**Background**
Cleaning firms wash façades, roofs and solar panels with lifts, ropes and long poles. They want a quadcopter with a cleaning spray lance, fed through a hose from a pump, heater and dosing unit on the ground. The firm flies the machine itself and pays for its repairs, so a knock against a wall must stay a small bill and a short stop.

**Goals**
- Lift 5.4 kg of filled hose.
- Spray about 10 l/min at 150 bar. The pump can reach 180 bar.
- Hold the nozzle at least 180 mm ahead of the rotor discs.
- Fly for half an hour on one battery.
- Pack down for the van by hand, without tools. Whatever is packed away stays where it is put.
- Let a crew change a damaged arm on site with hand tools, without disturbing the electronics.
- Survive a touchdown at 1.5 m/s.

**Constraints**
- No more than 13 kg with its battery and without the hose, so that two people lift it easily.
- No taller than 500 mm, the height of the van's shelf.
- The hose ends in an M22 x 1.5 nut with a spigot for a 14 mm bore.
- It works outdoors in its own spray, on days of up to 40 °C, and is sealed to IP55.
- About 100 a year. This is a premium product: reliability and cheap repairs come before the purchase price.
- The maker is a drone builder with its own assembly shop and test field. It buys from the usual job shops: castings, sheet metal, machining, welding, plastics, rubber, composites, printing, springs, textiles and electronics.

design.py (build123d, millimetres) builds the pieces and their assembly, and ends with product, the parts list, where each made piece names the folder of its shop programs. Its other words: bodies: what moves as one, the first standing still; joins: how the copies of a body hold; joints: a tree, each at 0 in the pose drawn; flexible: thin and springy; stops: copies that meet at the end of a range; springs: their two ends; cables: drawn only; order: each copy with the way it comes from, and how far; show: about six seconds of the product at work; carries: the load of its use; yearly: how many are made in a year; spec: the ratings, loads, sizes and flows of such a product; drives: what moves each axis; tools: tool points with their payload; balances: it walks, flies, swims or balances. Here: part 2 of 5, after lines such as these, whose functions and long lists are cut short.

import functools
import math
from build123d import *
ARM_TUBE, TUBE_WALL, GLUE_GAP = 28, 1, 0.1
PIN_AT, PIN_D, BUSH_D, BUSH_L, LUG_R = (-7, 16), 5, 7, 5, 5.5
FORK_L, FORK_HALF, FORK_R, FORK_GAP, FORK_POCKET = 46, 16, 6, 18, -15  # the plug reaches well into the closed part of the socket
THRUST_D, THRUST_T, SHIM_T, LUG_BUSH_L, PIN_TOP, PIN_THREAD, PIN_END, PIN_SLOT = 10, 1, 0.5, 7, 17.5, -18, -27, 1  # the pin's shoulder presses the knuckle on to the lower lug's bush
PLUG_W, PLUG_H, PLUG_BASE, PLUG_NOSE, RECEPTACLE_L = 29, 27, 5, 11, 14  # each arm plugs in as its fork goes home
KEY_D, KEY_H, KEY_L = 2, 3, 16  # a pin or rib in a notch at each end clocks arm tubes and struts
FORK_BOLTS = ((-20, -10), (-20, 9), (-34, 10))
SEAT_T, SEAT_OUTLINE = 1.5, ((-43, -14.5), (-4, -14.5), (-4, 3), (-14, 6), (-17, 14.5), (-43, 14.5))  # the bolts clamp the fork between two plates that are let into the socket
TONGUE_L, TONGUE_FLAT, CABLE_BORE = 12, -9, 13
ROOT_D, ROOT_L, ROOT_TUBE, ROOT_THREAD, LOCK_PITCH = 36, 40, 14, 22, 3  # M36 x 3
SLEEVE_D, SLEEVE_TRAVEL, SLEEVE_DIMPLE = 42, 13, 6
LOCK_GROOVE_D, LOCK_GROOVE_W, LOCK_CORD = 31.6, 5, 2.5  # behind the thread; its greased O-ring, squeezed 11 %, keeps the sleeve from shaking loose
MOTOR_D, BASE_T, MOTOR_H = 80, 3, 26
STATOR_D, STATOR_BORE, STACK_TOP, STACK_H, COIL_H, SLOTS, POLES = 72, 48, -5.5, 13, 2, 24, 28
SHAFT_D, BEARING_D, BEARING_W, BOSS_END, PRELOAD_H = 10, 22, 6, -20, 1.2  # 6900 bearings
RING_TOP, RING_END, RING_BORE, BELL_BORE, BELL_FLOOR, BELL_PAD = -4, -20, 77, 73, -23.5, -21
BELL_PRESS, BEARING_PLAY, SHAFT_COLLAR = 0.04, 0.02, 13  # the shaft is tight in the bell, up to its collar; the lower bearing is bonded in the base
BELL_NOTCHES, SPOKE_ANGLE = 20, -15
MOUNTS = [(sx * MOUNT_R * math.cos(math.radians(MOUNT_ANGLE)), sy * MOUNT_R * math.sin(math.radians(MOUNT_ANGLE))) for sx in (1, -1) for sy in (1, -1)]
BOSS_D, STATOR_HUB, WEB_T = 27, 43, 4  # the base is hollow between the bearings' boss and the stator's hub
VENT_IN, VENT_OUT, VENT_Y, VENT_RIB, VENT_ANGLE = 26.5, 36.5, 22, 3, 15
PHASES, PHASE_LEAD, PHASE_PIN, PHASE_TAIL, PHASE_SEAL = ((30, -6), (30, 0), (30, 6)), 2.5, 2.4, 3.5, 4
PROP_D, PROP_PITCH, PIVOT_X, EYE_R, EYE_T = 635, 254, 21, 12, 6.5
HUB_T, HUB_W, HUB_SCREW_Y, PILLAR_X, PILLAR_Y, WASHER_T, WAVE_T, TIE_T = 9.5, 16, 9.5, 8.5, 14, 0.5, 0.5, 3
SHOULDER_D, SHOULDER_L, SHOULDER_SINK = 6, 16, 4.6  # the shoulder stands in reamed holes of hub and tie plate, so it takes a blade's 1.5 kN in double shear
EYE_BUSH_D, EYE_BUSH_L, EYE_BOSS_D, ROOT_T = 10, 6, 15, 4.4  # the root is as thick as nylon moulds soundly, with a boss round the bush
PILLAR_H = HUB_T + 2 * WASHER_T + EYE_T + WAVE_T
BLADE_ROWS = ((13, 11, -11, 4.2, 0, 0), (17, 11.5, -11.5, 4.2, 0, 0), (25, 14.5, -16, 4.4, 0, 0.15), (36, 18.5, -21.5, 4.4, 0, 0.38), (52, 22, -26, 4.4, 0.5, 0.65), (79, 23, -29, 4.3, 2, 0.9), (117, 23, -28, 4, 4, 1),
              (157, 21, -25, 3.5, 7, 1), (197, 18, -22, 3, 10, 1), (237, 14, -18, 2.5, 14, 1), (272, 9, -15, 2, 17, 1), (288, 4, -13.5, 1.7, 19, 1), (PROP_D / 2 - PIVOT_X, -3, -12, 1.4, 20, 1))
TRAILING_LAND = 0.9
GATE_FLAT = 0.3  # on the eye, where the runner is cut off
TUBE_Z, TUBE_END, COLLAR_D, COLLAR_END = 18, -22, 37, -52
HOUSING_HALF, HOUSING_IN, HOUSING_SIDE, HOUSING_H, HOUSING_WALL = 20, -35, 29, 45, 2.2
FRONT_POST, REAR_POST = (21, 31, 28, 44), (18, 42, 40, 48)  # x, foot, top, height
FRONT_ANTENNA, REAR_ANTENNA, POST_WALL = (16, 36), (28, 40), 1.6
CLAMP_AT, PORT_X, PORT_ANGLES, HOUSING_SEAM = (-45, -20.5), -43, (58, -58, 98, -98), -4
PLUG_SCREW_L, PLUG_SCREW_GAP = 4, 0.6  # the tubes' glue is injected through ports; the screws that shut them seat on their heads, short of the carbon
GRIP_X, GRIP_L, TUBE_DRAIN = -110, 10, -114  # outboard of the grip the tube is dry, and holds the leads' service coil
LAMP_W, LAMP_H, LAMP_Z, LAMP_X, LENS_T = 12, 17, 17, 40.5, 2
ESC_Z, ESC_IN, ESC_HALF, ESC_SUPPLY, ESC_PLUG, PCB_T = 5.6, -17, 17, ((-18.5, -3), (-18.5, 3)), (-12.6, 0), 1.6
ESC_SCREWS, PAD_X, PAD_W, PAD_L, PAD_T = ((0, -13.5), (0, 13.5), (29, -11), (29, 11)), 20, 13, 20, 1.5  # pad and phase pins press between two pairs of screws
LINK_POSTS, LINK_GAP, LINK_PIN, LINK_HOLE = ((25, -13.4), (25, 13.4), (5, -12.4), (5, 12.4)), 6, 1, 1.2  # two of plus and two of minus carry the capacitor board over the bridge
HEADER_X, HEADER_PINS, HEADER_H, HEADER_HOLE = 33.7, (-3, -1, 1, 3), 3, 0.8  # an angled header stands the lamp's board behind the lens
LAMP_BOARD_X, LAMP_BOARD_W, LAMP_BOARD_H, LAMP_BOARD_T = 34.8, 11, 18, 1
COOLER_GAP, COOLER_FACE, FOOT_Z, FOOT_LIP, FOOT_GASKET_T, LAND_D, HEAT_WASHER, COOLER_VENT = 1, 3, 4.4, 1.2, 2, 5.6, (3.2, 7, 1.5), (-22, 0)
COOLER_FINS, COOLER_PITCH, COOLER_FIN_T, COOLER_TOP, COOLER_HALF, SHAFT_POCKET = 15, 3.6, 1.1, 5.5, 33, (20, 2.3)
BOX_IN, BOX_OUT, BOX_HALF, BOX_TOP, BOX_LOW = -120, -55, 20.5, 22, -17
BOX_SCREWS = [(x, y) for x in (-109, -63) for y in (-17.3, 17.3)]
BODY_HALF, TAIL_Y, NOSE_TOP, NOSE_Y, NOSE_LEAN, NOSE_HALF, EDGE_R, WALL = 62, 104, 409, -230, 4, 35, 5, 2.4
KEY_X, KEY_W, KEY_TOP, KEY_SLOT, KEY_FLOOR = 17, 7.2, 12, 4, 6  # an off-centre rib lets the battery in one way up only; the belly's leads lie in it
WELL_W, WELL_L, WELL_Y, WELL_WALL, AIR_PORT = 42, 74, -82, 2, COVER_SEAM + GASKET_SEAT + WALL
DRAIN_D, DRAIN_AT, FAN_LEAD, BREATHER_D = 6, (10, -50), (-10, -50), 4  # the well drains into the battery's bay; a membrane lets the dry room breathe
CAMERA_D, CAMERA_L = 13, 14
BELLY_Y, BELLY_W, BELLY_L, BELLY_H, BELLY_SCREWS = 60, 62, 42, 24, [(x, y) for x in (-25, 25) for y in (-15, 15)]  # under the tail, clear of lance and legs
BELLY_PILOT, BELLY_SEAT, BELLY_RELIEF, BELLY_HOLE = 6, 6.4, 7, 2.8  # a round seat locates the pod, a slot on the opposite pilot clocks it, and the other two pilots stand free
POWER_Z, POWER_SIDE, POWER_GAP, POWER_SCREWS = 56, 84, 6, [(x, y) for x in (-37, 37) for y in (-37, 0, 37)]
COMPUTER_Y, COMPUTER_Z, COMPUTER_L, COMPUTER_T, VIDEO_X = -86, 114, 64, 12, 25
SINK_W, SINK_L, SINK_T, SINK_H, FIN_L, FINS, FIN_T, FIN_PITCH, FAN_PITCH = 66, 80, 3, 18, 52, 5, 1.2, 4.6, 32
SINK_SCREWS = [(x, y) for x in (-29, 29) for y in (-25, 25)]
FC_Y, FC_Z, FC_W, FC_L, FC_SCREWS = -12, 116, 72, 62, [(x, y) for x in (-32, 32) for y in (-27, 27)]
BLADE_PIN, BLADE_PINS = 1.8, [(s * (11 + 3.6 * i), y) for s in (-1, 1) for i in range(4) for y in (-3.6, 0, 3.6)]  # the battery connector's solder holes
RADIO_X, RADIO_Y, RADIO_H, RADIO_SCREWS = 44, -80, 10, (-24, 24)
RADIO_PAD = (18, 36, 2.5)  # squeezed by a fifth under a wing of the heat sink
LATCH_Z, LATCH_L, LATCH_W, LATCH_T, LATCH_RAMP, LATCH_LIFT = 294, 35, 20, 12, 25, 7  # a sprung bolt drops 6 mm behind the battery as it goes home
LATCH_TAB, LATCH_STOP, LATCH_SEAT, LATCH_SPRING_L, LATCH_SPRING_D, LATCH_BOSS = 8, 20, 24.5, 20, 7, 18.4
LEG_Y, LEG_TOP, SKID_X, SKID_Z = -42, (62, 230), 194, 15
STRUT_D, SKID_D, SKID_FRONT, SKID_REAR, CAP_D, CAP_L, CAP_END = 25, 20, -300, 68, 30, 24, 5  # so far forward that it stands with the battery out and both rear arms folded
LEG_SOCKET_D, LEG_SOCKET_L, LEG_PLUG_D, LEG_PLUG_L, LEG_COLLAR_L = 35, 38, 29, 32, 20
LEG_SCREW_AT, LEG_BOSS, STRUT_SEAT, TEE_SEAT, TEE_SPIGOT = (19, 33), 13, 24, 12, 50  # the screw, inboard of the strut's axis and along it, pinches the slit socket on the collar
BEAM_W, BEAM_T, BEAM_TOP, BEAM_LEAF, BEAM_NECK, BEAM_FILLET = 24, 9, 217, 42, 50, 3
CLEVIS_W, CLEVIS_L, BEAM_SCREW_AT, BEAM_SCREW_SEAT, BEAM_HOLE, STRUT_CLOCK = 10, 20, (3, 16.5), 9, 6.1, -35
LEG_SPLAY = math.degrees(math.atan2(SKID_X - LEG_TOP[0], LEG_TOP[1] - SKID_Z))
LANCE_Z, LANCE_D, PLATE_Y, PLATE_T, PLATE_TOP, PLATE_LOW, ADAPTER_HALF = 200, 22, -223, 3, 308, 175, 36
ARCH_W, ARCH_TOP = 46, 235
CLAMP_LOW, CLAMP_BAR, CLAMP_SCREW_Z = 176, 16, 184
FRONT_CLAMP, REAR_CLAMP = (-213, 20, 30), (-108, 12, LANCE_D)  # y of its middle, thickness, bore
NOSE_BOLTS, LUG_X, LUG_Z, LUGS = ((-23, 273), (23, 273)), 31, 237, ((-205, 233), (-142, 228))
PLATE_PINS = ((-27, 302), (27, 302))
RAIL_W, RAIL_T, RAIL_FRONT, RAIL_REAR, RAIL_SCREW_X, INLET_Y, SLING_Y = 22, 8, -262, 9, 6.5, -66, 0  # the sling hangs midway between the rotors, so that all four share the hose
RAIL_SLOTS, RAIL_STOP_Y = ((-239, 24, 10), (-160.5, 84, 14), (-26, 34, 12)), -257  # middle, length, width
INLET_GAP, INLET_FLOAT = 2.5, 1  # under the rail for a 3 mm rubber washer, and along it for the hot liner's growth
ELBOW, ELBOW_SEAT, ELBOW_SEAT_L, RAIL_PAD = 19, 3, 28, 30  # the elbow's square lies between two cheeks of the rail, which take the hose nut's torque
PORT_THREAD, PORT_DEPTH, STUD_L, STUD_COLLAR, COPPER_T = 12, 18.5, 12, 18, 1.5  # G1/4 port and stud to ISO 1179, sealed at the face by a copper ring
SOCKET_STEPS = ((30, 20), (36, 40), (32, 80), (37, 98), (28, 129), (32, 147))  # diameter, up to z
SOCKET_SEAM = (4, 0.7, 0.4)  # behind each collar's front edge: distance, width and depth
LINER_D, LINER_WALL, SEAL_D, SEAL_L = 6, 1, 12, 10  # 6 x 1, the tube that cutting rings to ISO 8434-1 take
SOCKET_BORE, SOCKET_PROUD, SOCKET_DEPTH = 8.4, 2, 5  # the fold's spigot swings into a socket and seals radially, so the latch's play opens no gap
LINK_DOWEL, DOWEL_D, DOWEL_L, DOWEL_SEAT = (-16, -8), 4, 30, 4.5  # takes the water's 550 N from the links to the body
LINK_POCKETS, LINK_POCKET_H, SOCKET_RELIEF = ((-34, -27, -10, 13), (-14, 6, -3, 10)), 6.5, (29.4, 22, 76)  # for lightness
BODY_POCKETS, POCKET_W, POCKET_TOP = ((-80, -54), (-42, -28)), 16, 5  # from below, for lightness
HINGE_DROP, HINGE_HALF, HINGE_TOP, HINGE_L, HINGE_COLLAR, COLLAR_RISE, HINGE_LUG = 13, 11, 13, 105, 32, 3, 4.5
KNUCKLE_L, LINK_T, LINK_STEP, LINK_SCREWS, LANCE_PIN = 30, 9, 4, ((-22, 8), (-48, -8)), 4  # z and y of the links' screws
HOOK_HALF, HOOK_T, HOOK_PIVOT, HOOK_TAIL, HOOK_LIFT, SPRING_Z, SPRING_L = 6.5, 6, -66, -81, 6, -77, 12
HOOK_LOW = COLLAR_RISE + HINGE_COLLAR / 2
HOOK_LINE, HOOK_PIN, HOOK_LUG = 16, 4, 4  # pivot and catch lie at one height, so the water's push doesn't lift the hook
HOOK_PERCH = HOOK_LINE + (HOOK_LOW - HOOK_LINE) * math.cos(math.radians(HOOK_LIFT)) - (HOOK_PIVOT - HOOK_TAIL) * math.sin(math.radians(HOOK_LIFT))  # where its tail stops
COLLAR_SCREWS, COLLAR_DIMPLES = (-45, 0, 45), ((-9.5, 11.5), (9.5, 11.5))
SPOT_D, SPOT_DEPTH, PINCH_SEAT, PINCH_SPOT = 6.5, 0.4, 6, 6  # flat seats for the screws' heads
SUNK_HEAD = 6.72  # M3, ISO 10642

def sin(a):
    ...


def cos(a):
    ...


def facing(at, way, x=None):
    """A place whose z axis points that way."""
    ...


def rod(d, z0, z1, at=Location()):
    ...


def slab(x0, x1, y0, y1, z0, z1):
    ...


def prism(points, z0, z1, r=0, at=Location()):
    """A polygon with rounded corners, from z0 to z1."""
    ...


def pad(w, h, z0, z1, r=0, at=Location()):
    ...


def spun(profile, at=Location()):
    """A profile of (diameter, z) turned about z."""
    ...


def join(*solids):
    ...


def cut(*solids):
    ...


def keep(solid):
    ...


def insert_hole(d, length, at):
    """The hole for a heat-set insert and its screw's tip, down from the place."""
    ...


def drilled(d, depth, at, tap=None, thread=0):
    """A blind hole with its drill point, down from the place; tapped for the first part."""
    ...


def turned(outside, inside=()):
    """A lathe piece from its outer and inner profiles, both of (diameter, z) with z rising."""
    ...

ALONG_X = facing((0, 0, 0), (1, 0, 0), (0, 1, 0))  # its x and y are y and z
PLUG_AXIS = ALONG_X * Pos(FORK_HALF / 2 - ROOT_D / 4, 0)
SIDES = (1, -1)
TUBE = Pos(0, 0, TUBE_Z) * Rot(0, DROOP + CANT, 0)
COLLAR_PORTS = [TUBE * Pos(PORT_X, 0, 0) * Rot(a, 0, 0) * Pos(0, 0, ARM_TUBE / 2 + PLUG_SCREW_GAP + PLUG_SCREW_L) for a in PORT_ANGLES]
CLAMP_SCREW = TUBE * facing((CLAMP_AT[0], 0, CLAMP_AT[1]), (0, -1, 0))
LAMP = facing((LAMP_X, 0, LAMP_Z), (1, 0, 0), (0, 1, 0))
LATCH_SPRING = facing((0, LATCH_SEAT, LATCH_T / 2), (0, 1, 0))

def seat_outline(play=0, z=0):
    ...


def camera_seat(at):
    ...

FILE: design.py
def make_belly_cover():
    """A pod for the downward stereo pair, with a drain hole"""
    seat, *free, slot = BELLY_SCREWS
    with BuildPart() as cover:
        with BuildSketch():
            RectangleRounded(BELLY_W, BELLY_L, 4)
        extrude(amount=-2)
        with BuildSketch():
            SlotCenterToCenter(2 * KEY_X, 21)
        extrude(amount=-BELLY_H)
        with BuildSketch():
            SlotCenterToCenter(2 * KEY_X, 18)
        extrude(amount=2 - BELLY_H, mode=Mode.SUBTRACT)
        join(*[rod(19, -BELLY_H, CAMERA_L + 3 - BELLY_H, Pos(s * KEY_X, 0)) for s in SIDES], *[rod(10, -4, 0, Pos(*at)) for at in BELLY_SCREWS])
        with BuildSketch():
            with Locations(seat):
                Circle(BELLY_SEAT / 2)
            with Locations(slot):
                SlotOverall(BELLY_RELIEF, BELLY_SEAT, rotation=math.degrees(math.atan2(slot[1] - seat[1], slot[0] - seat[0])))
            with Locations(*free):
                Circle(BELLY_RELIEF / 2)
        extrude(amount=-2, mode=Mode.SUBTRACT)
        cut(*[camera_seat(facing((s * KEY_X, 0, -BELLY_H), (0, 0, -1))) for s in SIDES], *[rod(BELLY_HOLE, -4, 0, Pos(*at)) for at in BELLY_SCREWS], rod(3, -BELLY_H, 2 - BELLY_H, Pos(0, 7)))
    return cover.part


def make_battery_latch():
    """The battery lifts it by its ramp on the way in; a finger lifts it by its tab. A screw's tip in its slot keeps it in the guide"""
    heel = (LATCH_T - 1) * sin(LATCH_RAMP) / cos(LATCH_RAMP)
    with BuildPart() as latch:
        with BuildSketch(Plane.YZ):
            Polygon((0, 0), (LATCH_L, 0), (LATCH_L, LATCH_T), (LATCH_TAB, LATCH_T), (LATCH_TAB, LATCH_T + 10), (heel, LATCH_T + 10), (heel, LATCH_T), (0, 1), align=None)
        extrude(amount=LATCH_W / 2, both=True)
        cut(rod(LATCH_SPRING_D + 0.6, 0, LATCH_SPRING_L, LATCH_SPRING), slab(-1.7, 1.7, LATCH_STOP - LATCH_LIFT - 2, LATCH_STOP + 1.45, LATCH_T - 4.5, LATCH_T))
    return latch.part


def make_latch_spring():
    return make_ring(LATCH_SPRING_D - 1.4, LATCH_SPRING_D, 0, LATCH_SPRING_L)


def make_heat_sink():
    """Its base is the floor of the well, with a wing over the radio. Fins lie along the air stream; the two thick ones carry the fan"""
    with BuildPart() as sink:
        with BuildSketch() as plan:
            with Locations((0, WELL_Y - COMPUTER_Y)):
                Rectangle(SINK_W, SINK_L)
            with Locations((0, RADIO_Y - COMPUTER_Y)):
                Rectangle(RADIO_X + RADIO_PAD[0] / 2, RADIO_PAD[1] + 2, align=(Align.MIN, Align.CENTER))
            fillet([v for v in plan.vertices() if v.X > 0 and abs(v.Y - RADIO_Y + COMPUTER_Y) < RADIO_PAD[1] / 2 + 2 and v.X < RADIO_X], 5.2)
        extrude(amount=SINK_T)
        with BuildSketch(Plane.XY.offset(SINK_T)):
            with GridLocations(FIN_PITCH, 0, FINS, 1):
                Rectangle(FIN_T, FIN_L)
            with GridLocations(FAN_PITCH, 0, 2, 1):
                Rectangle(5.6, FIN_L)
        extrude(amount=SINK_H - SINK_T)
        cut(*[rod(3.4, 0, SINK_T, Pos(x, y)) for x, y in SINK_SCREWS], *[drilled(2.5, 9, Pos(s * FAN_PITCH / 2, t * FAN_PITCH / 2, SINK_H), 3, 7) for s in SIDES for t in SIDES])
        cut(*[rod(d, 0, SINK_T, Pos(x, y - COMPUTER_Y)) for d, (x, y) in ((DRAIN_D + 0.2, DRAIN_AT), (3.4, FAN_LEAD))])
    return sink.part


def board(w, h, r, holes, d):
    with BuildPart() as bare:
        with BuildSketch():
            RectangleRounded(w, h, r)
            with Locations(*holes):
                Circle(d / 2, mode=Mode.SUBTRACT)
        extrude(amount=PCB_T)
    return bare.part


def make_power_board():
    with BuildPart() as bare:
        add(board(POWER_SIDE, POWER_SIDE, 3, POWER_SCREWS, 3.2))
        cut(*[rod(BLADE_PIN, 0, PCB_T, Pos(*at)) for at in BLADE_PINS])
    return bare.part


def make_flight_controller():
    return board(FC_W, FC_L, 3, FC_SCREWS, 2.7)


# ---------------------------------------------------------------- Landing gear
def leg_collar_profiles():
    end = LEG_PLUG_L + LEG_COLLAR_L
    outside = [(LEG_PLUG_D - 1.6, 0), (LEG_PLUG_D, 0.8), (LEG_PLUG_D, LEG_PLUG_L), (LEG_SOCKET_D - 2, LEG_PLUG_L), (LEG_SOCKET_D - 2, end - 5), (STRUT_D + 3, end)]
    return outside, [(4, 0), (4, STRUT_SEAT), (STRUT_D + GLUE_GAP, STRUT_SEAT), (STRUT_D + GLUE_GAP, end - 0.5), (STRUT_D + GLUE_GAP + 1, end)]


COLLAR_TOP = LEG_SOCKET_L - LEG_PLUG_L
COLLAR_HOLE, COLLAR_KEY = facing((BEAM_SCREW_AT[0], 0, BEAM_SCREW_AT[1] - COLLAR_TOP), (0, 1, 0)), Rot(0, 0, STRUT_CLOCK - 90) * Pos(STRUT_D / 2 - TUBE_WALL, 0)


def make_leg_collar():
    """Bonded on the strut. Its solid end is a clevis on the leg beam's tongue: the slot's floor and a cross screw take the leg's moment."""
    with BuildPart() as collar:
        add(turned(*leg_collar_profiles()))
        cut(slab(-LEG_PLUG_D, LEG_PLUG_D, -CLEVIS_W / 2 - 0.05, CLEVIS_W / 2 + 0.05, 0, CLEVIS_L), rod(KEY_D, 0, STRUT_SEAT, COLLAR_KEY))
        cut(spun([(0, -LEG_PLUG_D), (6, -LEG_PLUG_D), (6, 0), (BEAM_HOLE, 0), (BEAM_HOLE, BEAM_SCREW_SEAT), (10.5, BEAM_SCREW_SEAT), (10.5, LEG_PLUG_D), (0, LEG_PLUG_D)], COLLAR_HOLE))
    return collar.part


def on_leg(inboard, along):
    """Across the aircraft and up from the beam's upper face, for a place beside the left strut's axis."""
    return LEG_TOP[0] + along * sin(LEG_SPLAY) - inboard * cos(LEG_SPLAY), LEG_TOP[1] - BEAM_TOP - along * cos(LEG_SPLAY) - inboard * sin(LEG_SPLAY)


def make_leg_beam():
    """x across, y up from the leaf's upper face"""
    floor, tip = COLLAR_TOP + CLEVIS_L, 1 - LEG_PLUG_D / 2
    heel = on_leg(LEG_PLUG_D / 2, floor)
    half = [(BEAM_LEAF, -BEAM_T), (BEAM_NECK + 2, heel[1]), heel, on_leg(tip, floor), on_leg(tip, floor - 8), on_leg(4, COLLAR_TOP + 1), (on_leg(-tip, COLLAR_TOP + 1)[0], 0)]
    with BuildPart() as beam:
        with BuildSketch() as side:
            Polygon(*half, *[(-x, z) for x, z in reversed(half)], align=None)
            fillet([v for v in side.vertices() if abs(v.X) < BEAM_NECK + 6], 6)
            with Locations(*[(s * on_leg(*BEAM_SCREW_AT)[0], on_leg(*BEAM_SCREW_AT)[1]) for s in SIDES]):
                Circle(BEAM_HOLE / 2, mode=Mode.SUBTRACT)
        extrude(amount=BEAM_W / 2, both=True)
        with BuildSketch(Plane.XZ) as plan:
            Rectangle(2 * BEAM_NECK, BEAM_W + 2)
            Rectangle(4 * BEAM_NECK, CLEVIS_W)
            fillet([v for v in plan.vertices() if abs(v.X) < BEAM_NECK + 1 and abs(v.Y) < CLEVIS_W], BEAM_FILLET)
        extrude(amount=LEG_PLUG_D, both=True, mode=Mode.INTERSECT)
    return beam.part


def make_skid_tee():
    """The skid runs along y, the strut comes from -z."""
    across = facing((0, 0, 0), (0, 1, 0))
    with BuildPart() as tee:
        add(spun([(0, -17), (25, -17), (27, -15), (27, 15), (25, 17), (0, 17)], across))
        join(spun([(0, -30), (28, -30), (30, -28), (30, -8), (22, 0), (0, 0)]))
        cut(rod(SKID_D + 0.2, -20, 20, across), spun([(0, -31), (STRUT_D + 2, -31), (STRUT_D + 0.2, -29.5), (STRUT_D + 0.2, -TEE_SEAT), (0, -TEE_SEAT)]))
        inner = STRUT_D - 2 * TUBE_WALL - 0.3  # a spigot inside the strut shares the bending with the sleeve
        join(spun([(16, -TEE_SPIGOT), (inner - 2, -TEE_SPIGOT), (inner, 2 - TEE_SPIGOT), (inner, 0.5 - TEE_SEAT), (11, 0.5 - TEE_SEAT), (11, -30)]))
        join(*[Rot(0, 0, STRUT_CLOCK) * slab(-KEY_D / 2, KEY_D / 2, s * (inner / 2 - 1), s * (STRUT_D / 2 + 1), -TEE_SEAT - KEY_H, 0.5 - TEE_SEAT) for s in SIDES])
        cut(rod(KEY_D, 0, SKID_D))  # a pin places the skid lengthwise
    return tee.part


def make_skid_cap():
    with BuildPart() as cap:
        add(turned([(0, 0), (CAP_D - 5, 0), (CAP_D - 1.4, 1), (CAP_D, 3.5), (CAP_D - 1, CAP_L - 11), (CAP_D - 5, CAP_L - 9), (CAP_D - 5.6, CAP_L)], [(0, CAP_END), (SKID_D - 0.4, CAP_END), (SKID_D - 0.4, CAP_L - 1), (SKID_D + 0.8, CAP_L)]))
    return cap.part


# ---------------------------------------------------------------- Arm folds
def lug_tangent(y):
    """Where a line from (0, y) touches the round about the hinge pin."""
    dx, dy = -PIN_AT[0], y - PIN_AT[1]
    a = math.degrees(math.atan2(dy, dx) + math.acos(LUG_R / math.hypot(dx, dy)))
    return PIN_AT[0] + LUG_R * cos(a), PIN_AT[1] + LUG_R * sin(a)


def make_hinge_fork():
    """Plugs into the socket. Its lugs carry the pin; the sleeve runs over its tongue."""
    with BuildPart() as fork:
        with BuildSketch(Plane.XY.offset(-FORK_HALF)) as plan:
            Polygon((-FORK_L, -ROOT_D / 2), (0, -ROOT_D / 2), (0, FORK_HALF - 1), lug_tangent(FORK_HALF - 1), PIN_AT, (-FORK_L, FORK_HALF), align=None)
            with Locations(PIN_AT):
                Circle(LUG_R)
            fillet(plan.vertices().sort_by_distance((PIN_AT[0] - LUG_R, FORK_HALF, 0))[0], 5.2)
        extrude(amount=2 * FORK_HALF)
        keep(pad(60, 2 * FORK_HALF, -FORK_L, 0, FORK_R, ALONG_X * Pos(30 - ROOT_D / 2, 0)))
        join(rod(ROOT_D - 0.06, 0, TONGUE_L, ALONG_X) & slab(0, TONGUE_L, -ROOT_D, TONGUE_FLAT, -14, 14))
        cut(prism([(PIN_AT[0] - LUG_R - 1, CABLE_BORE / 2 + 0.8), (10, CABLE_BORE / 2 + 0.8), (10, 30), (PIN_AT[0] - LUG_R - 1, 30)], -FORK_GAP / 2, FORK_GAP / 2) & pad(40, FORK_GAP, -20, 20, 3.2, ALONG_X * Pos(CABLE_BORE / 2 + 20.8, 0)))
        cut(rod(CABLE_BORE, -FORK_L, 0, ALONG_X), pad(PLUG_W, PLUG_H, -FORK_L, FORK_POCKET, 6, PLUG_AXIS))
        cut(rod(BUSH_D, -FORK_HALF, FORK_HALF, Pos(*PIN_AT)), *[rod(3.4, -FORK_HALF, FORK_HALF, Pos(x, y)) for x, y in FORK_BOLTS])
    return fork.part


def make_seat_plate():
    """Bonded into the socket's roof or floor while a waxed fork is bolted between the two, so that it lies on the fork without play"""
    with BuildPart() as plate:
        with BuildSketch():
            add(Face(seat_outline()))
            with Locations(*FORK_BOLTS):
                Circle(1.6, mode=Mode.SUBTRACT)
        extrude(amount=SEAT_T, dir=(0, 0, 1))
    return plate.part


def arm_root_profiles():
    """The turned blank; the knuckle is milled from its flange."""
    knuckle = PIN_AT[0] - LUG_R
    outside = [(48, knuckle), (48, 0), (ROOT_D - 0.06, 0), (ROOT_D - 0.06, ROOT_THREAD - LOCK_GROOVE_W), (LOCK_GROOVE_D, ROOT_THREAD - LOCK_GROOVE_W), (LOCK_GROOVE_D, ROOT_THREAD), (ROOT_D, ROOT_THREAD), (ROOT_D, ROOT_L - 2), (ROOT_D - 4, ROOT_L)]
    return outside, [(CABLE_BORE, knuckle), (CABLE_BORE, ROOT_TUBE), (ARM_TUBE + GLUE_GAP, ROOT_TUBE), (ARM_TUBE + GLUE_GAP, ROOT_L - 0.5), (ARM_TUBE + GLUE_GAP + 1, ROOT_L)]


KNUCKLE_H = FORK_GAP - 2 * THRUST_T
ROOT_KEY = ALONG_X * Pos(0, ARM_TUBE / 2 - TUBE_WALL)


def make_arm_root():
    with BuildPart() as root:
        add(ALONG_X * turned(*arm_root_profiles()))
        cut(slab(-20, 0, -30, 30, -30, 30), slab(0, TONGUE_L + 0.2, -30, TONGUE_FLAT, -30, 30))
        with BuildSketch(Plane.XY.offset(-KNUCKLE_H / 2)):
            Polygon((PIN_AT[0], PIN_AT[1] - LUG_R), (0, PIN_AT[1] - LUG_R), (0, ROOT_D / 2 - 0.03), lug_tangent(ROOT_D / 2 - 0.03), align=None)
            with Locations(PIN_AT):
                Circle(LUG_R)
                Circle(BUSH_D / 2, mode=Mode.SUBTRACT)
        extrude(amount=KNUCKLE_H)
        cut(rod(KEY_D, 0, ROOT_TUBE, ROOT_KEY))
    return root.part


def lock_sleeve_profiles():
    outside = [(SLEEVE_D - 1.6, 0), (SLEEVE_D, 0.8), (SLEEVE_D, ROOT_L - 7), (SLEEVE_D - 1.2, ROOT_L - 2.5), (SLEEVE_D - 3.4, ROOT_L)]
    return outside, [(ROOT_D + 1.6, 0), (ROOT_D + 0.05, 1), (ROOT_D + 0.05, ROOT_THREAD), (ROOT_D, ROOT_THREAD), (ROOT_D, ROOT_L)]


def sleeve_dimples():
    return [facing((s * SLEEVE_D / 2, 0, SLEEVE_DIMPLE), (s, 0, 0)) for s in SIDES]


def make_lock_sleeve():
    with BuildPart() as sleeve:
        add(turned(*lock_sleeve_profiles()))
        cut(*[drilled(2, 0.5, at) for at in sleeve_dimples()])
    return sleeve.part


def clevis_pin_profile(d, grip, head, groove, clip):
    """A headed pin whose shank points up from z = 0, with a groove for an E-clip."""
    shank = d - 0.03
    return [(head - 1, -1.5), (head, -1), (head, 0), (shank, 0), (shank, grip), (groove, grip), (groove, grip + clip), (shank, grip + clip), (shank, grip + clip + 1), (shank - 1, grip + clip + 1.5)]


def hinge_pin_profile():
    """z = 0 is the fold's middle. The thick end slides in the upper lug; an M5 nut on the other end draws its shoulder on to the knuckle's shim."""
    shoulder = KNUCKLE_H / 2 + SHIM_T
    return [(PIN_D - 1, PIN_END), (PIN_D, PIN_END + 0.5), (PIN_D, PIN_THREAD), (PIN_D - 0.03, PIN_THREAD), (PIN_D - 0.03, shoulder), (BUSH_D - 0.03, shoulder), (BUSH_D - 0.03, PIN_TOP - 0.5), (BUSH_D - 1, PIN_TOP)]


def make_hinge_pin():
    with BuildPart() as pin:
        add(turned(hinge_pin_profile()))
        cut(slab(-BUSH_D, BUSH_D, -PIN_SLOT / 2, PIN_SLOT / 2, PIN_TOP - PIN_SLOT, PIN_TOP))  # a screwdriver holds it while the nut is set
    return pin.part


# ---------------------------------------------------------------- Motor housings
def egg(x0, r0, x1, r1, z):
    """The outline round two circles on the x axis."""
    a = math.degrees(math.asin((r1 - r0) / (x1 - x0)))
    ends = [(x - r * sin(a), s * r * cos(a), z) for x, r in ((x0, r0), (x1, r1)) for s in SIDES]
    return Wire([Edge.make_three_point_arc(ends[0], (x0 - r0, 0, z), ends[1]), Edge.make_line(ends[1], ends[3]), Edge.make_three_point_arc(ends[3], (x1 + r1, 0, z), ends[2]), Edge.make_line(ends[2], ends[0])])


def footprint(out, z=0):
    """The housing's foot, or a line that far outside it."""
    return egg(ESC_IN, ESC_IN - HOUSING_IN + FOOT_LIP + out, MOTOR_D / 2 - HOUSING_HALF - 1, HOUSING_HALF + FOOT_LIP + out, z)


def housing_room(z):
    return egg(ESC_IN, ESC_IN - HOUSING_IN - HOUSING_WALL, MOTOR_D / 2 - HOUSING_HALF, HOUSING_HALF - HOUSING_WALL, z)

def motor_housing(post):
    x, foot, _, _ = post
    end, r = MOTOR_D / 2 - HOUSING_HALF, foot / 2 + 0.5
    along = TUBE * ALONG_X
    shoulder = [egg(HOUSING_IN + 18, 18, end, HOUSING_HALF, HOUSING_SIDE), egg(-15, 16.8, end, max(r - 1.2, 19.8), 33), egg(-7, 14.5, (x + end) / 2, max(r - 0.6, 18.9), 36.5),
                egg(x - 14, r - 4.5, x, max(r, 17.3), 39.5), egg(x - 4.5, r - 1.5, x, r + 0.2, 42.3), egg(x - 0.6, r - 0.3, x, r, HOUSING_H)]
    with BuildPart() as housing:
        add(Solid.extrude(Face(shoulder[0]), (0, 0, FOOT_Z - HOUSING_SIDE)))
        add(Solid.make_loft(shoulder))
        join(spun([(0, COLLAR_END), (COLLAR_D - 3, COLLAR_END), (COLLAR_D, COLLAR_END + 1.5), (COLLAR_D, -30), (COLLAR_D - 2, 2), (0, 2)], along) & slab(-70, 10, -25, 25, FOOT_Z, 60))
        core = scale(housing.part & slab(HOUSING_SEAM - 2, HOUSING_SEAM + 2, -30, 30, 0, 60), 0.98, about=(HOUSING_SEAM, 0, TUBE_Z), mode=Mode.PRIVATE)
        cut(slab(HOUSING_SEAM - 0.3, HOUSING_SEAM + 0.3, -30, 30, HOUSING_SIDE - 4, 60) - core)
        join(*[rod(8, -2.5, 1, at) for at in COLLAR_PORTS], Solid.extrude(Face(footprint(0, FOOT_Z)), (0, 0, 1.6)))
        join(TUBE * pad(10, 14, -8, 8, 3, facing((CLAMP_AT[0], 0, CLAMP_AT[1] + 2.5), (0, -1, 0), (1, 0, 0))), pad(LAMP_W + 3, LAMP_H + 3, -5, 0, 2, LAMP))
        join(rod(foot - 2 * POST_WALL - 0.6, HOUSING_H, HOUSING_H + 3, Pos(x, 0)))
        room = Solid.make_loft([housing_room(z) for z in (-1, HOUSING_SIDE)], ruled=True)
        cut(room - (rod(ARM_TUBE + 5, COLLAR_END, TUBE_END + 2, along) - slab(-60, 0, -30, 30, -5, ESC_Z + PCB_T + 0.6)), spun([(0, HOUSING_SIDE - 1), (30, HOUSING_SIDE - 1), (24, HOUSING_H - 2), (6, HOUSING_H - 2), (6, HOUSING_H + 4), (0, HOUSING_H + 4)], Pos((x + end) / 2, 0)))
        cut(spun([(0, COLLAR_END - 1), (ARM_TUBE + 2, COLLAR_END - 1), (ARM_TUBE + 0.2, COLLAR_END + 0.6), (ARM_TUBE + 0.2, TUBE_END), (ARM_TUBE - 3, TUBE_END), (ARM_TUBE - 3, 8), (0, 8)], along))
        join(*[rod(7.5, FOOT_Z, HOUSING_SIDE + 0.5, Pos(*at)) for at in MOUNTS], *[slab(u - 2.8, u + 2.8, v * 0.82, v * 1.33, ESC_Z + PCB_T, ESC_Z + 11) for u, v in ESC_SCREWS[:2]])
        join(*[rod(5.4, ESC_Z + PCB_T, ESC_Z + 13, Pos(u, v)) + rod(5, ESC_Z + PCB_T, ESC_Z + 13, Pos(u + 1.4, v * 1.16)) for u, v in ESC_SCREWS[2:]])
        join(*[TUBE * slab(TUBE_END - KEY_H, TUBE_END + 1, -KEY_D / 2, KEY_D / 2, s * (ARM_TUBE / 2 - 1.5), s * (ARM_TUBE / 2 + 0.4)) for s in SIDES])
        cut(*[insert_hole(3, 5, facing((*at, FOOT_Z), (0, 0, -1))) for at in MOUNTS], *[rod(1.7, ESC_Z, ESC_Z + 9, Pos(*at)) for at in ESC_SCREWS])
        cut(TUBE * slab(COLLAR_END - 1, CLAMP_AT[0] + 7, -0.6, 0.6, -30, -10), rod(3.4, -3, 9, CLAMP_SCREW), rod(4, -8, -3, CLAMP_SCREW))
        cut(*[spun([(0, -5.5), (4, -5.5), (4, 0), (6, 0), (6, 2), (0, 2)], at) for at in COLLAR_PORTS], drilled(3, 1, TUBE * Pos(PORT_X, 0, COLLAR_D / 2)))
        cut(pad(LAMP_W + 0.3, LAMP_H + 0.3, -LENS_T, 1, 1.5, LAMP), pad(LAMP_W - 4, LAMP_H - 4, -7, 0, 1, LAMP), rod(1.6, -1.2, 1, LAMP * Pos(0, LAMP_H / 2 + 3)))
    return housing.part


def make_front_housing():
    return motor_housing(FRONT_POST)


def make_rear_housing():
    return motor_housing(REAR_POST)


def cooler_gaps():
    """Where each gap between two fins begins, on the +y side."""
    edge = Face(footprint(1.5))
    return [(x, (edge & slab(x - COOLER_PITCH / 2, x + COOLER_PITCH / 2, 0, MOTOR_D, -1, 1)).bounding_box().max.Y) for i in range(COOLER_FINS - 1) for x in [COOLER_PITCH * (i + 1 - COOLER_FINS / 2)]]


def make_cooler():
    """A lip on each side places the housing and shields its gasket; four lands take the motor's screws, and a pedestal the controller's pad."""
    gap = COOLER_PITCH - COOLER_FIN_T
    with BuildPart() as cooler:
        with BuildSketch(Plane.XY.offset(COOLER_GAP)) as plan:
            Rectangle(COOLER_FINS * COOLER_PITCH - gap, 2 * COOLER_HALF)
            Circle(VENT_OUT, mode=Mode.INTERSECT)
            add(Face(footprint(0)))
            fillet([v for v in plan.vertices() if abs(abs(v.X) - (COOLER_FINS * COOLER_PITCH - gap) / 2) < 0.01 and abs(v.Y) < HOUSING_HALF + 2], 1.1)
        extrude(amount=COOLER_TOP - COOLER_GAP, dir=(0, 0, 1))
        cut(*[pad(gap, 20, 0, COOLER_TOP, 1.1, Pos(x, s * (y + 10))) for x, y in cooler_gaps() for s in SIDES])
        cut(Solid.extrude(Face(footprint(0.25, COOLER_FACE)), (0, 0, COOLER_TOP)))
        join(*[rod(LAND_D, COOLER_FACE, FOOT_Z, Pos(*at)) for at in MOUNTS], pad(PAD_W, PAD_L, COOLER_FACE, FOOT_Z, 3, Pos(PAD_X, 0)))
        cut(*[rod(HEAT_WASHER[0], 0, FOOT_Z, Pos(*at)) + rod(HEAT_WASHER[1] + 0.1, 0, HEAT_WASHER[2], Pos(*at)) for at in MOUNTS])
        cut(rod(SHAFT_POCKET[0], 0, SHAFT_POCKET[1]), rod(3, 0, COOLER_FACE, Pos(*COOLER_VENT)), *[rod(PHASE_SEAL, 0, COOLER_FACE, Pos(*at)) for at in PHASES])
    return cooler.part


def make_housing_gasket():
    """Self-adhesive, on the cooler; it goes round the motor's screws. Drawn free, and so into the housing's foot"""
    with BuildPart() as strip:
        with BuildSketch():
            add(Face(footprint(0)))
            add(Face(housing_room(0)), mode=Mode.SUBTRACT)
            with Locations(*MOUNTS):
                Circle(4.5)
                Circle(LAND_D / 2 + 0.05, mode=Mode.SUBTRACT)
        extrude(amount=FOOT_GASKET_T, dir=(0, 0, 1))
    return strip.part


def antenna_post(post):
    _, foot, top, high = post
    with BuildPart() as cup:
        Cone(foot / 2, top / 2, high, align=(Align.CENTER, Align.CENTER, Align.MIN))
        fillet(cup.edges().sort_by(Axis.Z)[-1], 1.5)
        Cone(foot / 2 - POST_WALL, top / 2 - POST_WALL, high - POST_WALL, align=(Align.CENTER, Align.CENTER, Align.MIN), mode=Mode.SUBTRACT)
    return cup.part


def make_front_post():
    return antenna_post(FRONT_POST)


def make_rear_post():
    return antenna_post(REAR_POST)


def make_lamp_lens():
    with BuildPart() as lens:
        with BuildSketch():
            RectangleRounded(LAMP_W, LAMP_H, 1.5)
        extrude(amount=LENS_T)
    return lens.part


def arm_box(high):
    """Half of the antenna box, up or down to high from the tube's axis."""
    way, middle = math.copysign(1, high), (BOX_IN + BOX_OUT) / 2
    with BuildPart() as half:
        for z, short, narrow in ((0, 0, 0), (high - way * 8, 3, 0), (high - way * 1, 14, 4.5), (high, 17, 6.5)):
            with BuildSketch(Plane.XY.offset(z)):
                with Locations((middle + short / 4, 0)):
                    RectangleRounded(BOX_OUT - BOX_IN - short, 2 * (BOX_HALF - narrow), 5)
        loft(ruled=True)
        join(rod(ARM_TUBE + 4, BOX_IN - 1, BOX_OUT + 1, ALONG_X) & slab(BOX_IN - 1, BOX_OUT + 1, -30, 30, 0, high))
        cut(rod(ARM_TUBE, BOX_IN - 2, BOX_OUT + 2, ALONG_X), slab(BOX_IN - 2, BOX_OUT + 2, -30, 30, -0.2, 0.2), slab(-104, -68, -BOX_HALF + 2, BOX_HALF - 2, 0, high - way * 9))
        if way > 0:
            cut(slab(-104, -66, -10.5, 10.5, 0, high - 3), slab(TUBE_DRAIN - 2, -100, -1.5, 1.5, 0, ARM_TUBE / 2 + 3.8))
            louvres = [facing((middle + 2, s * (BOX_HALF - 2.6), high - 4), (0, s * 7, 4.5), (1, 0, 0)) for s in SIDES]
            join(*[pad(40, 5, -1.5, 0.7, 2, at) for at in louvres])
            cut(*[pad(36, 2.6, -0.2, 2, 1, at) for at in louvres], *[pad(3, 2.2, -1.2, 0, 0, at * Pos(4.2 * i - 14.7, 0)) for at in louvres for i in range(8)])
            cut(*[spun([(0, -1), (2.6, -1), (2.6, 3.5), (4.6, 3.5), (4.6, high), (0, high)], Pos(*at)) for at in BOX_SCREWS])
        else:
            cut(*[rod(1.7, -8, 0, Pos(*at)) for at in BOX_SCREWS], rod(4, high, 0, Pos(TUBE_DRAIN, 0)))
    return half.part


def make_box_top():
    return arm_box(BOX_TOP)


def make_box_bottom():
    return arm_box(BOX_LOW)


def make_motor_controller():
    """The bare board, notched for the motor's screw bosses"""
    end, narrow = MOTOR_D / 2 - HOUSING_HALF, ESC_HALF - 2
    with BuildPart() as bare:
        with BuildSketch():
            add(Face(egg(ESC_IN, narrow, end, ESC_HALF, 0)))
            with Locations(*MOUNTS):
                Circle(4.3, mode=Mode.SUBTRACT)
            for d, holes in ((2.4, (*ESC_SCREWS, *ESC_SUPPLY)), (PHASE_TAIL, PHASES), (LINK_HOLE, LINK_POSTS), (HEADER_HOLE, [(HEADER_X, y) for y in HEADER_PINS])):
                with Locations(*holes):
                    Circle(d / 2, mode=Mode.SUBTRACT)
        extrude(amount=PCB_T, dir=(0, 0, 1))
    return bare.part


def make_capacitor_board():
    """It passes between the housing's bosses, and its cans stand in the dome under the post"""
    with BuildPart() as bare:
        with BuildSketch():
            Polygon((3.4, -15.4), (27.2, -15.4), (27.2, -9), (32.2, -9), (32.2, 9), (27.2, 9), (27.2, 15.4), (3.4, 15.4), align=None)
            with Locations(*MOUNTS):
                Circle(4.3, mode=Mode.SUBTRACT)
            with Locations(*ESC_SCREWS[2:]):
                Circle(3.1, mode=Mode.SUBTRACT)
            with Locations(*LINK_POSTS):
                Circle(LINK_HOLE / 2, mode=Mode.SUBTRACT)
        extrude(amount=PCB_T)
    return bare.part


def make_lamp_board():
    """y = 0 is the row of the header's pins"""
    with BuildPart() as bare:
        with BuildSketch():
            with Locations((0, LAMP_BOARD_H / 2 - 2)):
                RectangleRounded(LAMP_BOARD_W, LAMP_BOARD_H, 1)
            with Locations(*[(x, 0) for x in HEADER_PINS]):
                Circle(HEADER_HOLE / 2, mode=Mode.SUBTRACT)
        extrude(amount=LAMP_BOARD_T)
    return bare.part


# ---------------------------------------------------------------- Motors and propellers
def motor_base_profiles():
    seat = STACK_TOP - STACK_H
    outside = [(BOSS_D - 1, BOSS_END), (BOSS_D, BOSS_END + 0.5), (BOSS_D, seat), (STATOR_BORE - 1.05, seat), (STATOR_BORE - 0.05, seat + 0.5), (STATOR_BORE - 0.05, STACK_TOP), (STATOR_BORE + 2, STACK_TOP), (STATOR_BORE + 2, -BASE_T),
               (MOTOR_D - 0.6, -BASE_T), (MOTOR_D - 0.6, -1.2), (MOTOR_D - 3, 0)]
    low, high = BOSS_END + BEARING_W, -BEARING_W - PRELOAD_H
    return outside, [(BEARING_D + 0.8, BOSS_END), (BEARING_D + BEARING_PLAY, BOSS_END + 0.4), (BEARING_D + BEARING_PLAY, low), (18, low), (18, high), (BEARING_D, high), (BEARING_D, -0.4), (BEARING_D + 0.8, 0)]


def make_motor_base():
    with BuildPart() as base:
        add(turned(*motor_base_profiles()))
        with BuildSketch() as vents:  # three on each side of the housing
            Circle(VENT_OUT)
            Circle(VENT_IN, mode=Mode.SUBTRACT)
            Rectangle(MOTOR_D, 2 * VENT_Y, mode=Mode.SUBTRACT)
            for s in SIDES:
                Rectangle(VENT_RIB, MOTOR_D, rotation=s * VENT_ANGLE, mode=Mode.SUBTRACT)
            fillet(vents.vertices(), 2.1)
        extrude(amount=-BASE_T, mode=Mode.SUBTRACT)
        cut(make_ring(BOSS_D, STATOR_HUB, BOSS_END, -WEB_T), *[rod(3.4, -WEB_T, 0, Pos(*at)) for at in (*MOUNTS, *PHASES)])
    return base.part


def motor_bell_profiles():
    """The turned blank; its floor, windows and notches are milled."""
    spigot = STACK_TOP - STACK_H - 0.3
    outside = [(MOTOR_D - 5, -MOTOR_H), (MOTOR_D - 1, -MOTOR_H + 2), (MOTOR_D - 1, RING_END), (RING_BORE - 0.05, RING_END), (RING_BORE - 0.05, spigot)]
    return outside, [(SHAFT_D, -MOTOR_H), (SHAFT_D, BELL_PAD - 0.4), (SHAFT_D + 0.8, BELL_PAD), (BELL_BORE, BELL_PAD), (BELL_BORE, spigot)]


def make_motor_bell():
    with BuildPart() as bell:
        add(turned(*motor_bell_profiles()))
        cut(spun([(27, BELL_PAD), (27, BELL_FLOOR), (BELL_BORE, BELL_FLOOR), (BELL_BORE, BELL_PAD)]))
        with BuildSketch(Plane.XY.offset(RING_END - 3)):
            with PolarLocations(BELL_BORE / 2, BELL_NOTCHES):
                Rectangle(12, 7)
        extrude(amount=6, mode=Mode.SUBTRACT)
        with BuildSketch(Plane.XY.offset(-MOTOR_H)) as windows:
            Circle(33)
            Circle(14, mode=Mode.SUBTRACT)
            for a in (0, 90):
                Rectangle(MOTOR_D, 5, rotation=SPOKE_ANGLE + a, mode=Mode.SUBTRACT)
            fillet(windows.vertices(), 3.2)
        extrude(amount=4, mode=Mode.SUBTRACT)
        cut(*[rod(3, -MOTOR_H, BELL_PAD, Pos(0, s * HUB_SCREW_Y)) for s in SIDES])
    return bell.part


def motor_shaft_profile():
    """The hub's pilot, the bell's press seat, the collar that places bell and lower bearing, the bearings' seat (k5) and the groove for a circlip, DIN 471."""
    end = -MOTOR_H - 3
    return [(SHAFT_D - 1, end), (SHAFT_D - 0.03, end + 0.5), (SHAFT_D - 0.03, -MOTOR_H), (SHAFT_D + BELL_PRESS, -MOTOR_H + 0.5), (SHAFT_D + BELL_PRESS, BELL_PAD), (SHAFT_COLLAR, BELL_PAD), (SHAFT_COLLAR, BOSS_END), (SHAFT_D, BOSS_END),
            (SHAFT_D, 0), (9.6, 0), (9.6, 1.1), (SHAFT_D, 1.1), (SHAFT_D, 1.7), (SHAFT_D - 0.4, 1.9)]


def make_motor_shaft():
    return turned(motor_shaft_profile())


def make_prop_hub():
    """Sits on the shaft's end; its pillar stops the folded blades and carries the tie plate. z = 0 is the bell's face."""
    with BuildPart() as hub:
        with BuildSketch() as plan:
            SlotCenterToCenter(2 * PIVOT_X, HUB_W)
            Rectangle(2 * PILLAR_X, 2 * PILLAR_Y)
            fillet([v for v in plan.vertices() if abs(v.X) < PIVOT_X - 1 and abs(v.Y) < PILLAR_Y - 1], 3.2)
        extrude(amount=-HUB_T)
        join(slab(-PILLAR_X, PILLAR_X, -PILLAR_Y, PILLAR_Y, -PILLAR_H, -HUB_T))
        cut(rod(SHAFT_D, -PILLAR_H, 0), *[rod(3.4, -PILLAR_H, 0, Pos(0, s * HUB_SCREW_Y)) for s in SIDES])
        cut(*[spun([(0, -HUB_T), (SHOULDER_D, -HUB_T), (SHOULDER_D, -SHOULDER_SINK), (10.5, -SHOULDER_SINK), (10.5, 0), (0, 0)], Pos(s * PIVOT_X, 0)) for s in SIDES])
    return hub.part


def make_tie_plate():
    """Screwed on the hub's pillar; takes half of the blades' pull."""
    with BuildPart() as plate:
        with BuildSketch() as plan:
            SlotCenterToCenter(2 * PIVOT_X, HUB_W)
            SlotCenterToCenter(2 * HUB_SCREW_Y, 10, rotation=90)
            fillet([v for v in plan.vertices() if abs(v.X) < 6 and abs(v.Y) < HUB_W / 2 + 0.1], 1)
            with GridLocations(2 * PIVOT_X, 0, 2, 1):
                Circle(SHOULDER_D / 2, mode=Mode.SUBTRACT)
            with GridLocations(0, 2 * HUB_SCREW_Y, 1, 2):
                Circle(1.7, mode=Mode.SUBTRACT)
        extrude(amount=TIE_T)
    return plate.part


def chord_line(row):
    """Leading and trailing edge of one of the blade's sections."""
    x, lead, trail, _, rise, share = row
    slope = share * PROP_PITCH / (2 * math.pi * (x + PIVOT_X))
    return Vector(x, lead, rise + slope * lead), Vector(x, trail, rise + slope * trail)


def aerofoil(row):
    lead, trail = chord_line(row)
    thick, camber = row[3], 0.2 * row[3] * row[5]
    stations = ((1, 0), (0.8, 0.5), (0.55, 0.88), (0.3, 1), (0.12, 0.8), (0.03, 0.45))
    half = lambda along, share: (TRAILING_LAND * along * (1 - share) + thick * share) / 2
    side = lambda s: [lead + (trail - lead) * along + Vector(0, 0, camber * share + s * half(along, share)) for along, share in stations]
    points = [*side(1), lead, *reversed(side(-1))]
    return Wire([Edge.make_spline(points, parameters=[0, 2, 4.5, 7, 9, 10.3, 11.2, 12.1, 13.4, 15.4, 17.9, 20.4, 22.4]), Edge.make_line(points[-1], points[0])])


def blade_stations():
    """The blade's rows, faired: three stations of a cubic spline for each."""
    rows = [BLADE_ROWS[0]] * 2 + list(BLADE_ROWS) + [BLADE_ROWS[-1]] * 2
    blend = lambda t: ((1 - t) ** 3 / 6, (3 * t ** 3 - 6 * t * t + 4) / 6, (3 * t + 3 * t * t - 3 * t ** 3 + 1) / 6, t ** 3 / 6)
    faired = [[sum(w * v for w, v in zip(blend(j / 3), column)) for column in zip(*rows[i:i + 4])] for i in range(1, len(BLADE_ROWS)) for j in range(3)]
    return [BLADE_ROWS[0], *faired[1:], BLADE_ROWS[-1]]


@functools.cache
def make_left_blade():
    """Turns to the left, seen from above; z = 0 is the middle of its eye. Glass-filled nylon"""
    with BuildPart() as blade:
        with BuildSketch():
            Circle(EYE_R)
            Rectangle(PILLAR_Y + 2, 2 * EYE_R, align=(Align.MIN, Align.CENTER))
            Circle(EYE_BUSH_D / 2 - 0.02, mode=Mode.SUBTRACT)
            with Locations((-EYE_R, 0)):
                Rectangle(2 * GATE_FLAT, EYE_R, mode=Mode.SUBTRACT)
        extrude(amount=ROOT_T / 2, both=True)
        with BuildSketch():
            Circle(EYE_BOSS_D / 2)
            Circle(EYE_BUSH_D / 2 - 0.02, mode=Mode.SUBTRACT)
        extrude(amount=EYE_T / 2, both=True)
        add(Solid.make_loft([aerofoil(row) for row in blade_stations()]))
    return blade.part


def make_right_blade():
    with BuildPart() as blade:
        add(make_left_blade())
        mirror(about=Plane.XZ, mode=Mode.REPLACE)
    return blade.part


# ---------------------------------------------------------------- Lance adapter
def make_adapter_plate():
    """x across, y up from the floor. Phenolic laminate"""
    half = ADAPTER_HALF + PLATE_T
    with BuildPart() as plate:
        with BuildSketch() as flat:
            Polygon((-half, PLATE_LOW), (half, PLATE_LOW), (half, 246), (NOSE_HALF - 2, 262), (NOSE_HALF - 2, PLATE_TOP), (-NOSE_HALF + 2, PLATE_TOP), (-NOSE_HALF + 2, 262), (-half, 246), align=None)
            with Locations((0, ARCH_TOP - 50)):
                SlotOverall(100, ARCH_W, rotation=90, mode=Mode.SUBTRACT)
            fillet([v for v in flat.vertices() if abs(v.X) > ARCH_W / 2 + 1 or v.Y < PLATE_LOW + 1], 3)
            with Locations(*[(s * LUG_X, z) for s in SIDES for z in (LUG_Z, CLAMP_SCREW_Z)]):
                Circle(1.7, mode=Mode.SUBTRACT)
            with Locations(*NOSE_BOLTS):
                Circle(2.25, mode=Mode.SUBTRACT)
            with Locations(*PLATE_PINS):
                Circle(1.25, mode=Mode.SUBTRACT)
        extrude(amount=PLATE_T)
    return plate.part


def side_plate_screws():
    return [*LUGS, (FRONT_CLAMP[0] + 5, CLAMP_SCREW_Z), (REAR_CLAMP[0], CLAMP_SCREW_Z)]


def make_side_plate():
    """A truss; x runs rearward, y up from the floor. Phenolic laminate"""
    with BuildPart() as plate:
        with BuildSketch() as flat:
            Polygon((PLATE_Y, PLATE_LOW), (REAR_CLAMP[0] + 8, PLATE_LOW), (REAR_CLAMP[0] + 8, 196), (LUGS[1][0] + 8, 236), (PLATE_Y, 251), align=None)
            for window in (((-214, 194), (-193, 224), (-214, 224)), ((-200, 188), (-166, 220), (-180, 234)), ((-186, 183), (-148, 183), (-153, 216)), ((-140, 185), (-112, 194), (-143, 220))):
                Polygon(*window, align=None, mode=Mode.SUBTRACT)
            fillet(flat.vertices(), 2.2)
            with Locations(*side_plate_screws()):
                Circle(1.7, mode=Mode.SUBTRACT)
        extrude(amount=PLATE_T)
    return plate.part


def clamp_screw_x(clamp):
    return clamp[2] / 2 + 5


def lance_clamp(clamp):
    """A cross member with a slit ring, in the lance's frame."""
    _, thick, bore = clamp
    low, ear = CLAMP_LOW - LANCE_Z, clamp_screw_x(clamp)
    with BuildPart() as block:
        with BuildSketch() as flat:
            with Locations((0, low + CLAMP_BAR / 2)):
                Rectangle(2 * ADAPTER_HALF, CLAMP_BAR)
            Circle(bore / 2 + 3)
            Polygon((0, low), (ear + 4, low), (ear + 4, PINCH_SEAT), (0, PINCH_SEAT), align=None)
            fillet([v for v in flat.vertices() if low + 1 < v.Y < 7 and abs(v.X) < ADAPTER_HALF - 1 and not (v.Y > 5 and v.X > ear)], 3.2)
            Circle(bore / 2 + 0.025, mode=Mode.SUBTRACT)
            with Locations((ear, 0)):
                Rectangle(12, 2, mode=Mode.SUBTRACT)
        extrude(amount=thick / 2, both=True)
        cut(spun([(0, 0), (3.4, 0), (3.4, PINCH_SEAT), (PINCH_SPOT, PINCH_SEAT), (PINCH_SPOT, bore), (0, bore)], facing((ear, 0, 0), (0, 1, 0))), drilled(2.5, 11, facing((ear, -1, 0), (0, 1, 0)), 3, 8.5))
        cut(*[drilled(2.5, 9, facing((s * ADAPTER_HALF, CLAMP_SCREW_Z - LANCE_Z, -5 if clamp == FRONT_CLAMP else 0), (s, 0, 0)), 3, 7) for s in SIDES])
        cut(*[drilled(2.5, 8.5, facing((s * RAIL_SCREW_X, low, 0), (0, -1, 0)), 3, 7) for s in SIDES])
        if clamp == FRONT_CLAMP:
            cut(*[drilled(2.5, 9, Pos(s * LUG_X, CLAMP_SCREW_Z - LANCE_Z, thick / 2), 3, 7) for s in SIDES])
    return block.part


def make_front_clamp():
    return lance_clamp(FRONT_CLAMP)


def make_rear_clamp():
    return lance_clamp(REAR_CLAMP)


def rail_screws():
    return [(s * RAIL_SCREW_X, clamp[0]) for clamp in (FRONT_CLAMP, REAR_CLAMP) for s in SIDES]


def make_lance_rail():
    """Ties the clamps together. The hose hangs by its sling in the eye at the rear end, and comes up to the inlet in a slack bight."""
    with BuildPart() as rail:
        with BuildSketch() as plan:
            with Locations((0, (RAIL_FRONT + RAIL_REAR) / 2)):
                Rectangle(RAIL_W, RAIL_REAR - RAIL_FRONT)
            with Locations((0, INLET_Y)):
                Rectangle(RAIL_PAD, ELBOW_SEAT_L + 10)
            fillet([v for v in plan.vertices() if abs(v.X) < RAIL_PAD / 2 - 1], 3.2)
            for y, length, width in RAIL_SLOTS:
                with Locations((0, y)):
                    SlotOverall(length, width, rotation=90, mode=Mode.SUBTRACT)
            with Locations((0, INLET_Y)):
                SlotCenterToCenter(2 * INLET_FLOAT, STUD_COLLAR + 0.4, rotation=90, mode=Mode.SUBTRACT)
            with Locations((0, SLING_Y)):
                Circle(4, mode=Mode.SUBTRACT)
            with Locations(*rail_screws()):
                Circle(1.7, mode=Mode.SUBTRACT)
        extrude(amount=RAIL_T)
        cut(pad(ELBOW + 0.1, ELBOW_SEAT_L, RAIL_T - ELBOW_SEAT, RAIL_T, 3.2, Pos(0, INLET_Y)), rod(3, 0, RAIL_T, Pos(0, RAIL_STOP_Y)))
    return rail.part


# ---------------------------------------------------------------- Lance
def lance_socket_profiles():
    outside, z = [], 0
    for d, end in SOCKET_STEPS:
        outside += [(d, z), (d, end)]
        z = end
    outside = [(outside[0][0] - 1, 0), (outside[0][0], 0.5), *outside[1:-1], (outside[-1][0], z - 1), (outside[-1][0] - 2, z)]
    wide, z0, z1 = SOCKET_RELIEF
    return outside, [(27.6, 0), (27, 0.3), (27, z0), (wide, z0), (wide, z1), (27, z1), (27, SOCKET_STEPS[2][1]), (LANCE_D + GLUE_GAP, SOCKET_STEPS[2][1] + 2), (LANCE_D + GLUE_GAP, z - 0.5), (LANCE_D + GLUE_GAP + 1, z)]


def socket_screws():
    """The seats of the screws that shut the glue ports in the two front collars."""
    return [facing((max(d / 2 - 1.7, LANCE_D / 2 + PLUG_SCREW_GAP + PLUG_SCREW_L), 0, end - 9), (1, 0, 0)) for d, end in (SOCKET_STEPS[3], SOCKET_STEPS[5])]


def socket_seams():
    back, wide, deep = SOCKET_SEAM
    return [(d - 2 * deep, end - back - wide, end - back) for d, end in SOCKET_STEPS[1::2]]


def make_lance_socket():
    """The rear tube is bonded into its narrow bore."""
    with BuildPart() as socket:
        add(turned(*lance_socket_profiles()))
        cut(*[make_ring(d, d + 2, z0, z1) for d, z0, z1 in socket_seams()], *[rod(3, -8, 0, at) + rod(SPOT_D, 0, 3, at) for at in socket_screws()])
    return socket.part


SIDE_VIEW = facing((0, 0, 0), (-1, 0, 0), (0, 0, 1))  # its x and y are the lance's z and y


def hinge_collar(z0, z1):
    return rod(HINGE_COLLAR, z0, z1, Pos(0, COLLAR_RISE))


def hinge_ports(angles):
    return [Pos(0, COLLAR_RISE) * Rot(0, 0, a) * facing((0, HINGE_COLLAR / 2 - SPOT_DEPTH, -HINGE_L + 10), (0, 1, 0)) for a in angles]


def hinge_screws():
    """They shut the glue ports on both sides."""
    return hinge_ports((-90, 90))


def collar_screws():
    """Three more over the top, countersunk."""
    return hinge_ports(COLLAR_SCREWS)


def make_hinge_body():
    """The rear half of the lance's fold; z = 0 is its front face."""
    collar, perch = -HINGE_L + 22, HOOK_PERCH
    with BuildPart() as body:
        add(prism([(collar, -HINGE_DROP), (0, -HINGE_DROP), (0, HINGE_TOP), (HOOK_PIVOT + 6, HINGE_TOP), (HOOK_PIVOT + 6, HOOK_LOW + HOOK_T + 1), (HOOK_PIVOT - 6, HOOK_LOW + HOOK_T + 1), (HOOK_PIVOT - 6, perch), (collar, perch)], -HINGE_HALF, HINGE_HALF, 0, SIDE_VIEW))
        join(hinge_collar(-HINGE_L, collar))
        cut(slab(-HOOK_HALF - 0.1, HOOK_HALF + 0.1, perch, 40, collar, HOOK_PIVOT + 7), rod(2 * HINGE_LUG + 1.4, -20, 20, SIDE_VIEW * Pos(0, -HINGE_DROP)))
        cut(rod(LANCE_D + GLUE_GAP, -HINGE_L, collar - 2), rod(LINER_D + 0.5, -HINGE_L, 0), rod(SEAL_D + 0.1, -SEAL_L - SOCKET_PROUD, 0), rod(SEAL_D + 1, -SOCKET_PROUD - 0.2, 0))
        cut(*[pad(POCKET_W, z1 - z0, -HINGE_DROP, POCKET_TOP, 5.2, facing((0, 0, (z0 + z1) / 2), (0, 1, 0), (1, 0, 0))) for z0, z1 in BODY_POCKETS])
        cut(pad(2 * HOOK_HALF + 0.2, 17, HOOK_LINE - HOOK_LUG - 0.5, 40, 3.2, facing((0, 0, HOOK_PIVOT + 1.5), (0, 1, 0), (1, 0, 0))))
        cut(rod(HOOK_PIN - 0.02, -20, 20, SIDE_VIEW * Pos(HOOK_PIVOT, HOOK_LINE)), rod(DOWEL_D - 0.02, -20, 20, SIDE_VIEW * Pos(*LINK_DOWEL)), *[rod(4, -20, 20, SIDE_VIEW * Pos(z, y)) for z, y in LINK_SCREWS])
        cut(rod(4.5, HOOK_LOW - SPRING_L, 30, facing((0, 0, SPRING_Z), (0, 1, 0))), *[rod(3, -7, 0, at) + rod(SPOT_D, 0, 1, at) for at in hinge_screws()])
        cut(*[spun([(0, -9), (3, -9), (3, (3 - SUNK_HEAD) / 2), (SUNK_HEAD + 2, 1), (0, 1)], at) for at in collar_screws()])
    return body.part
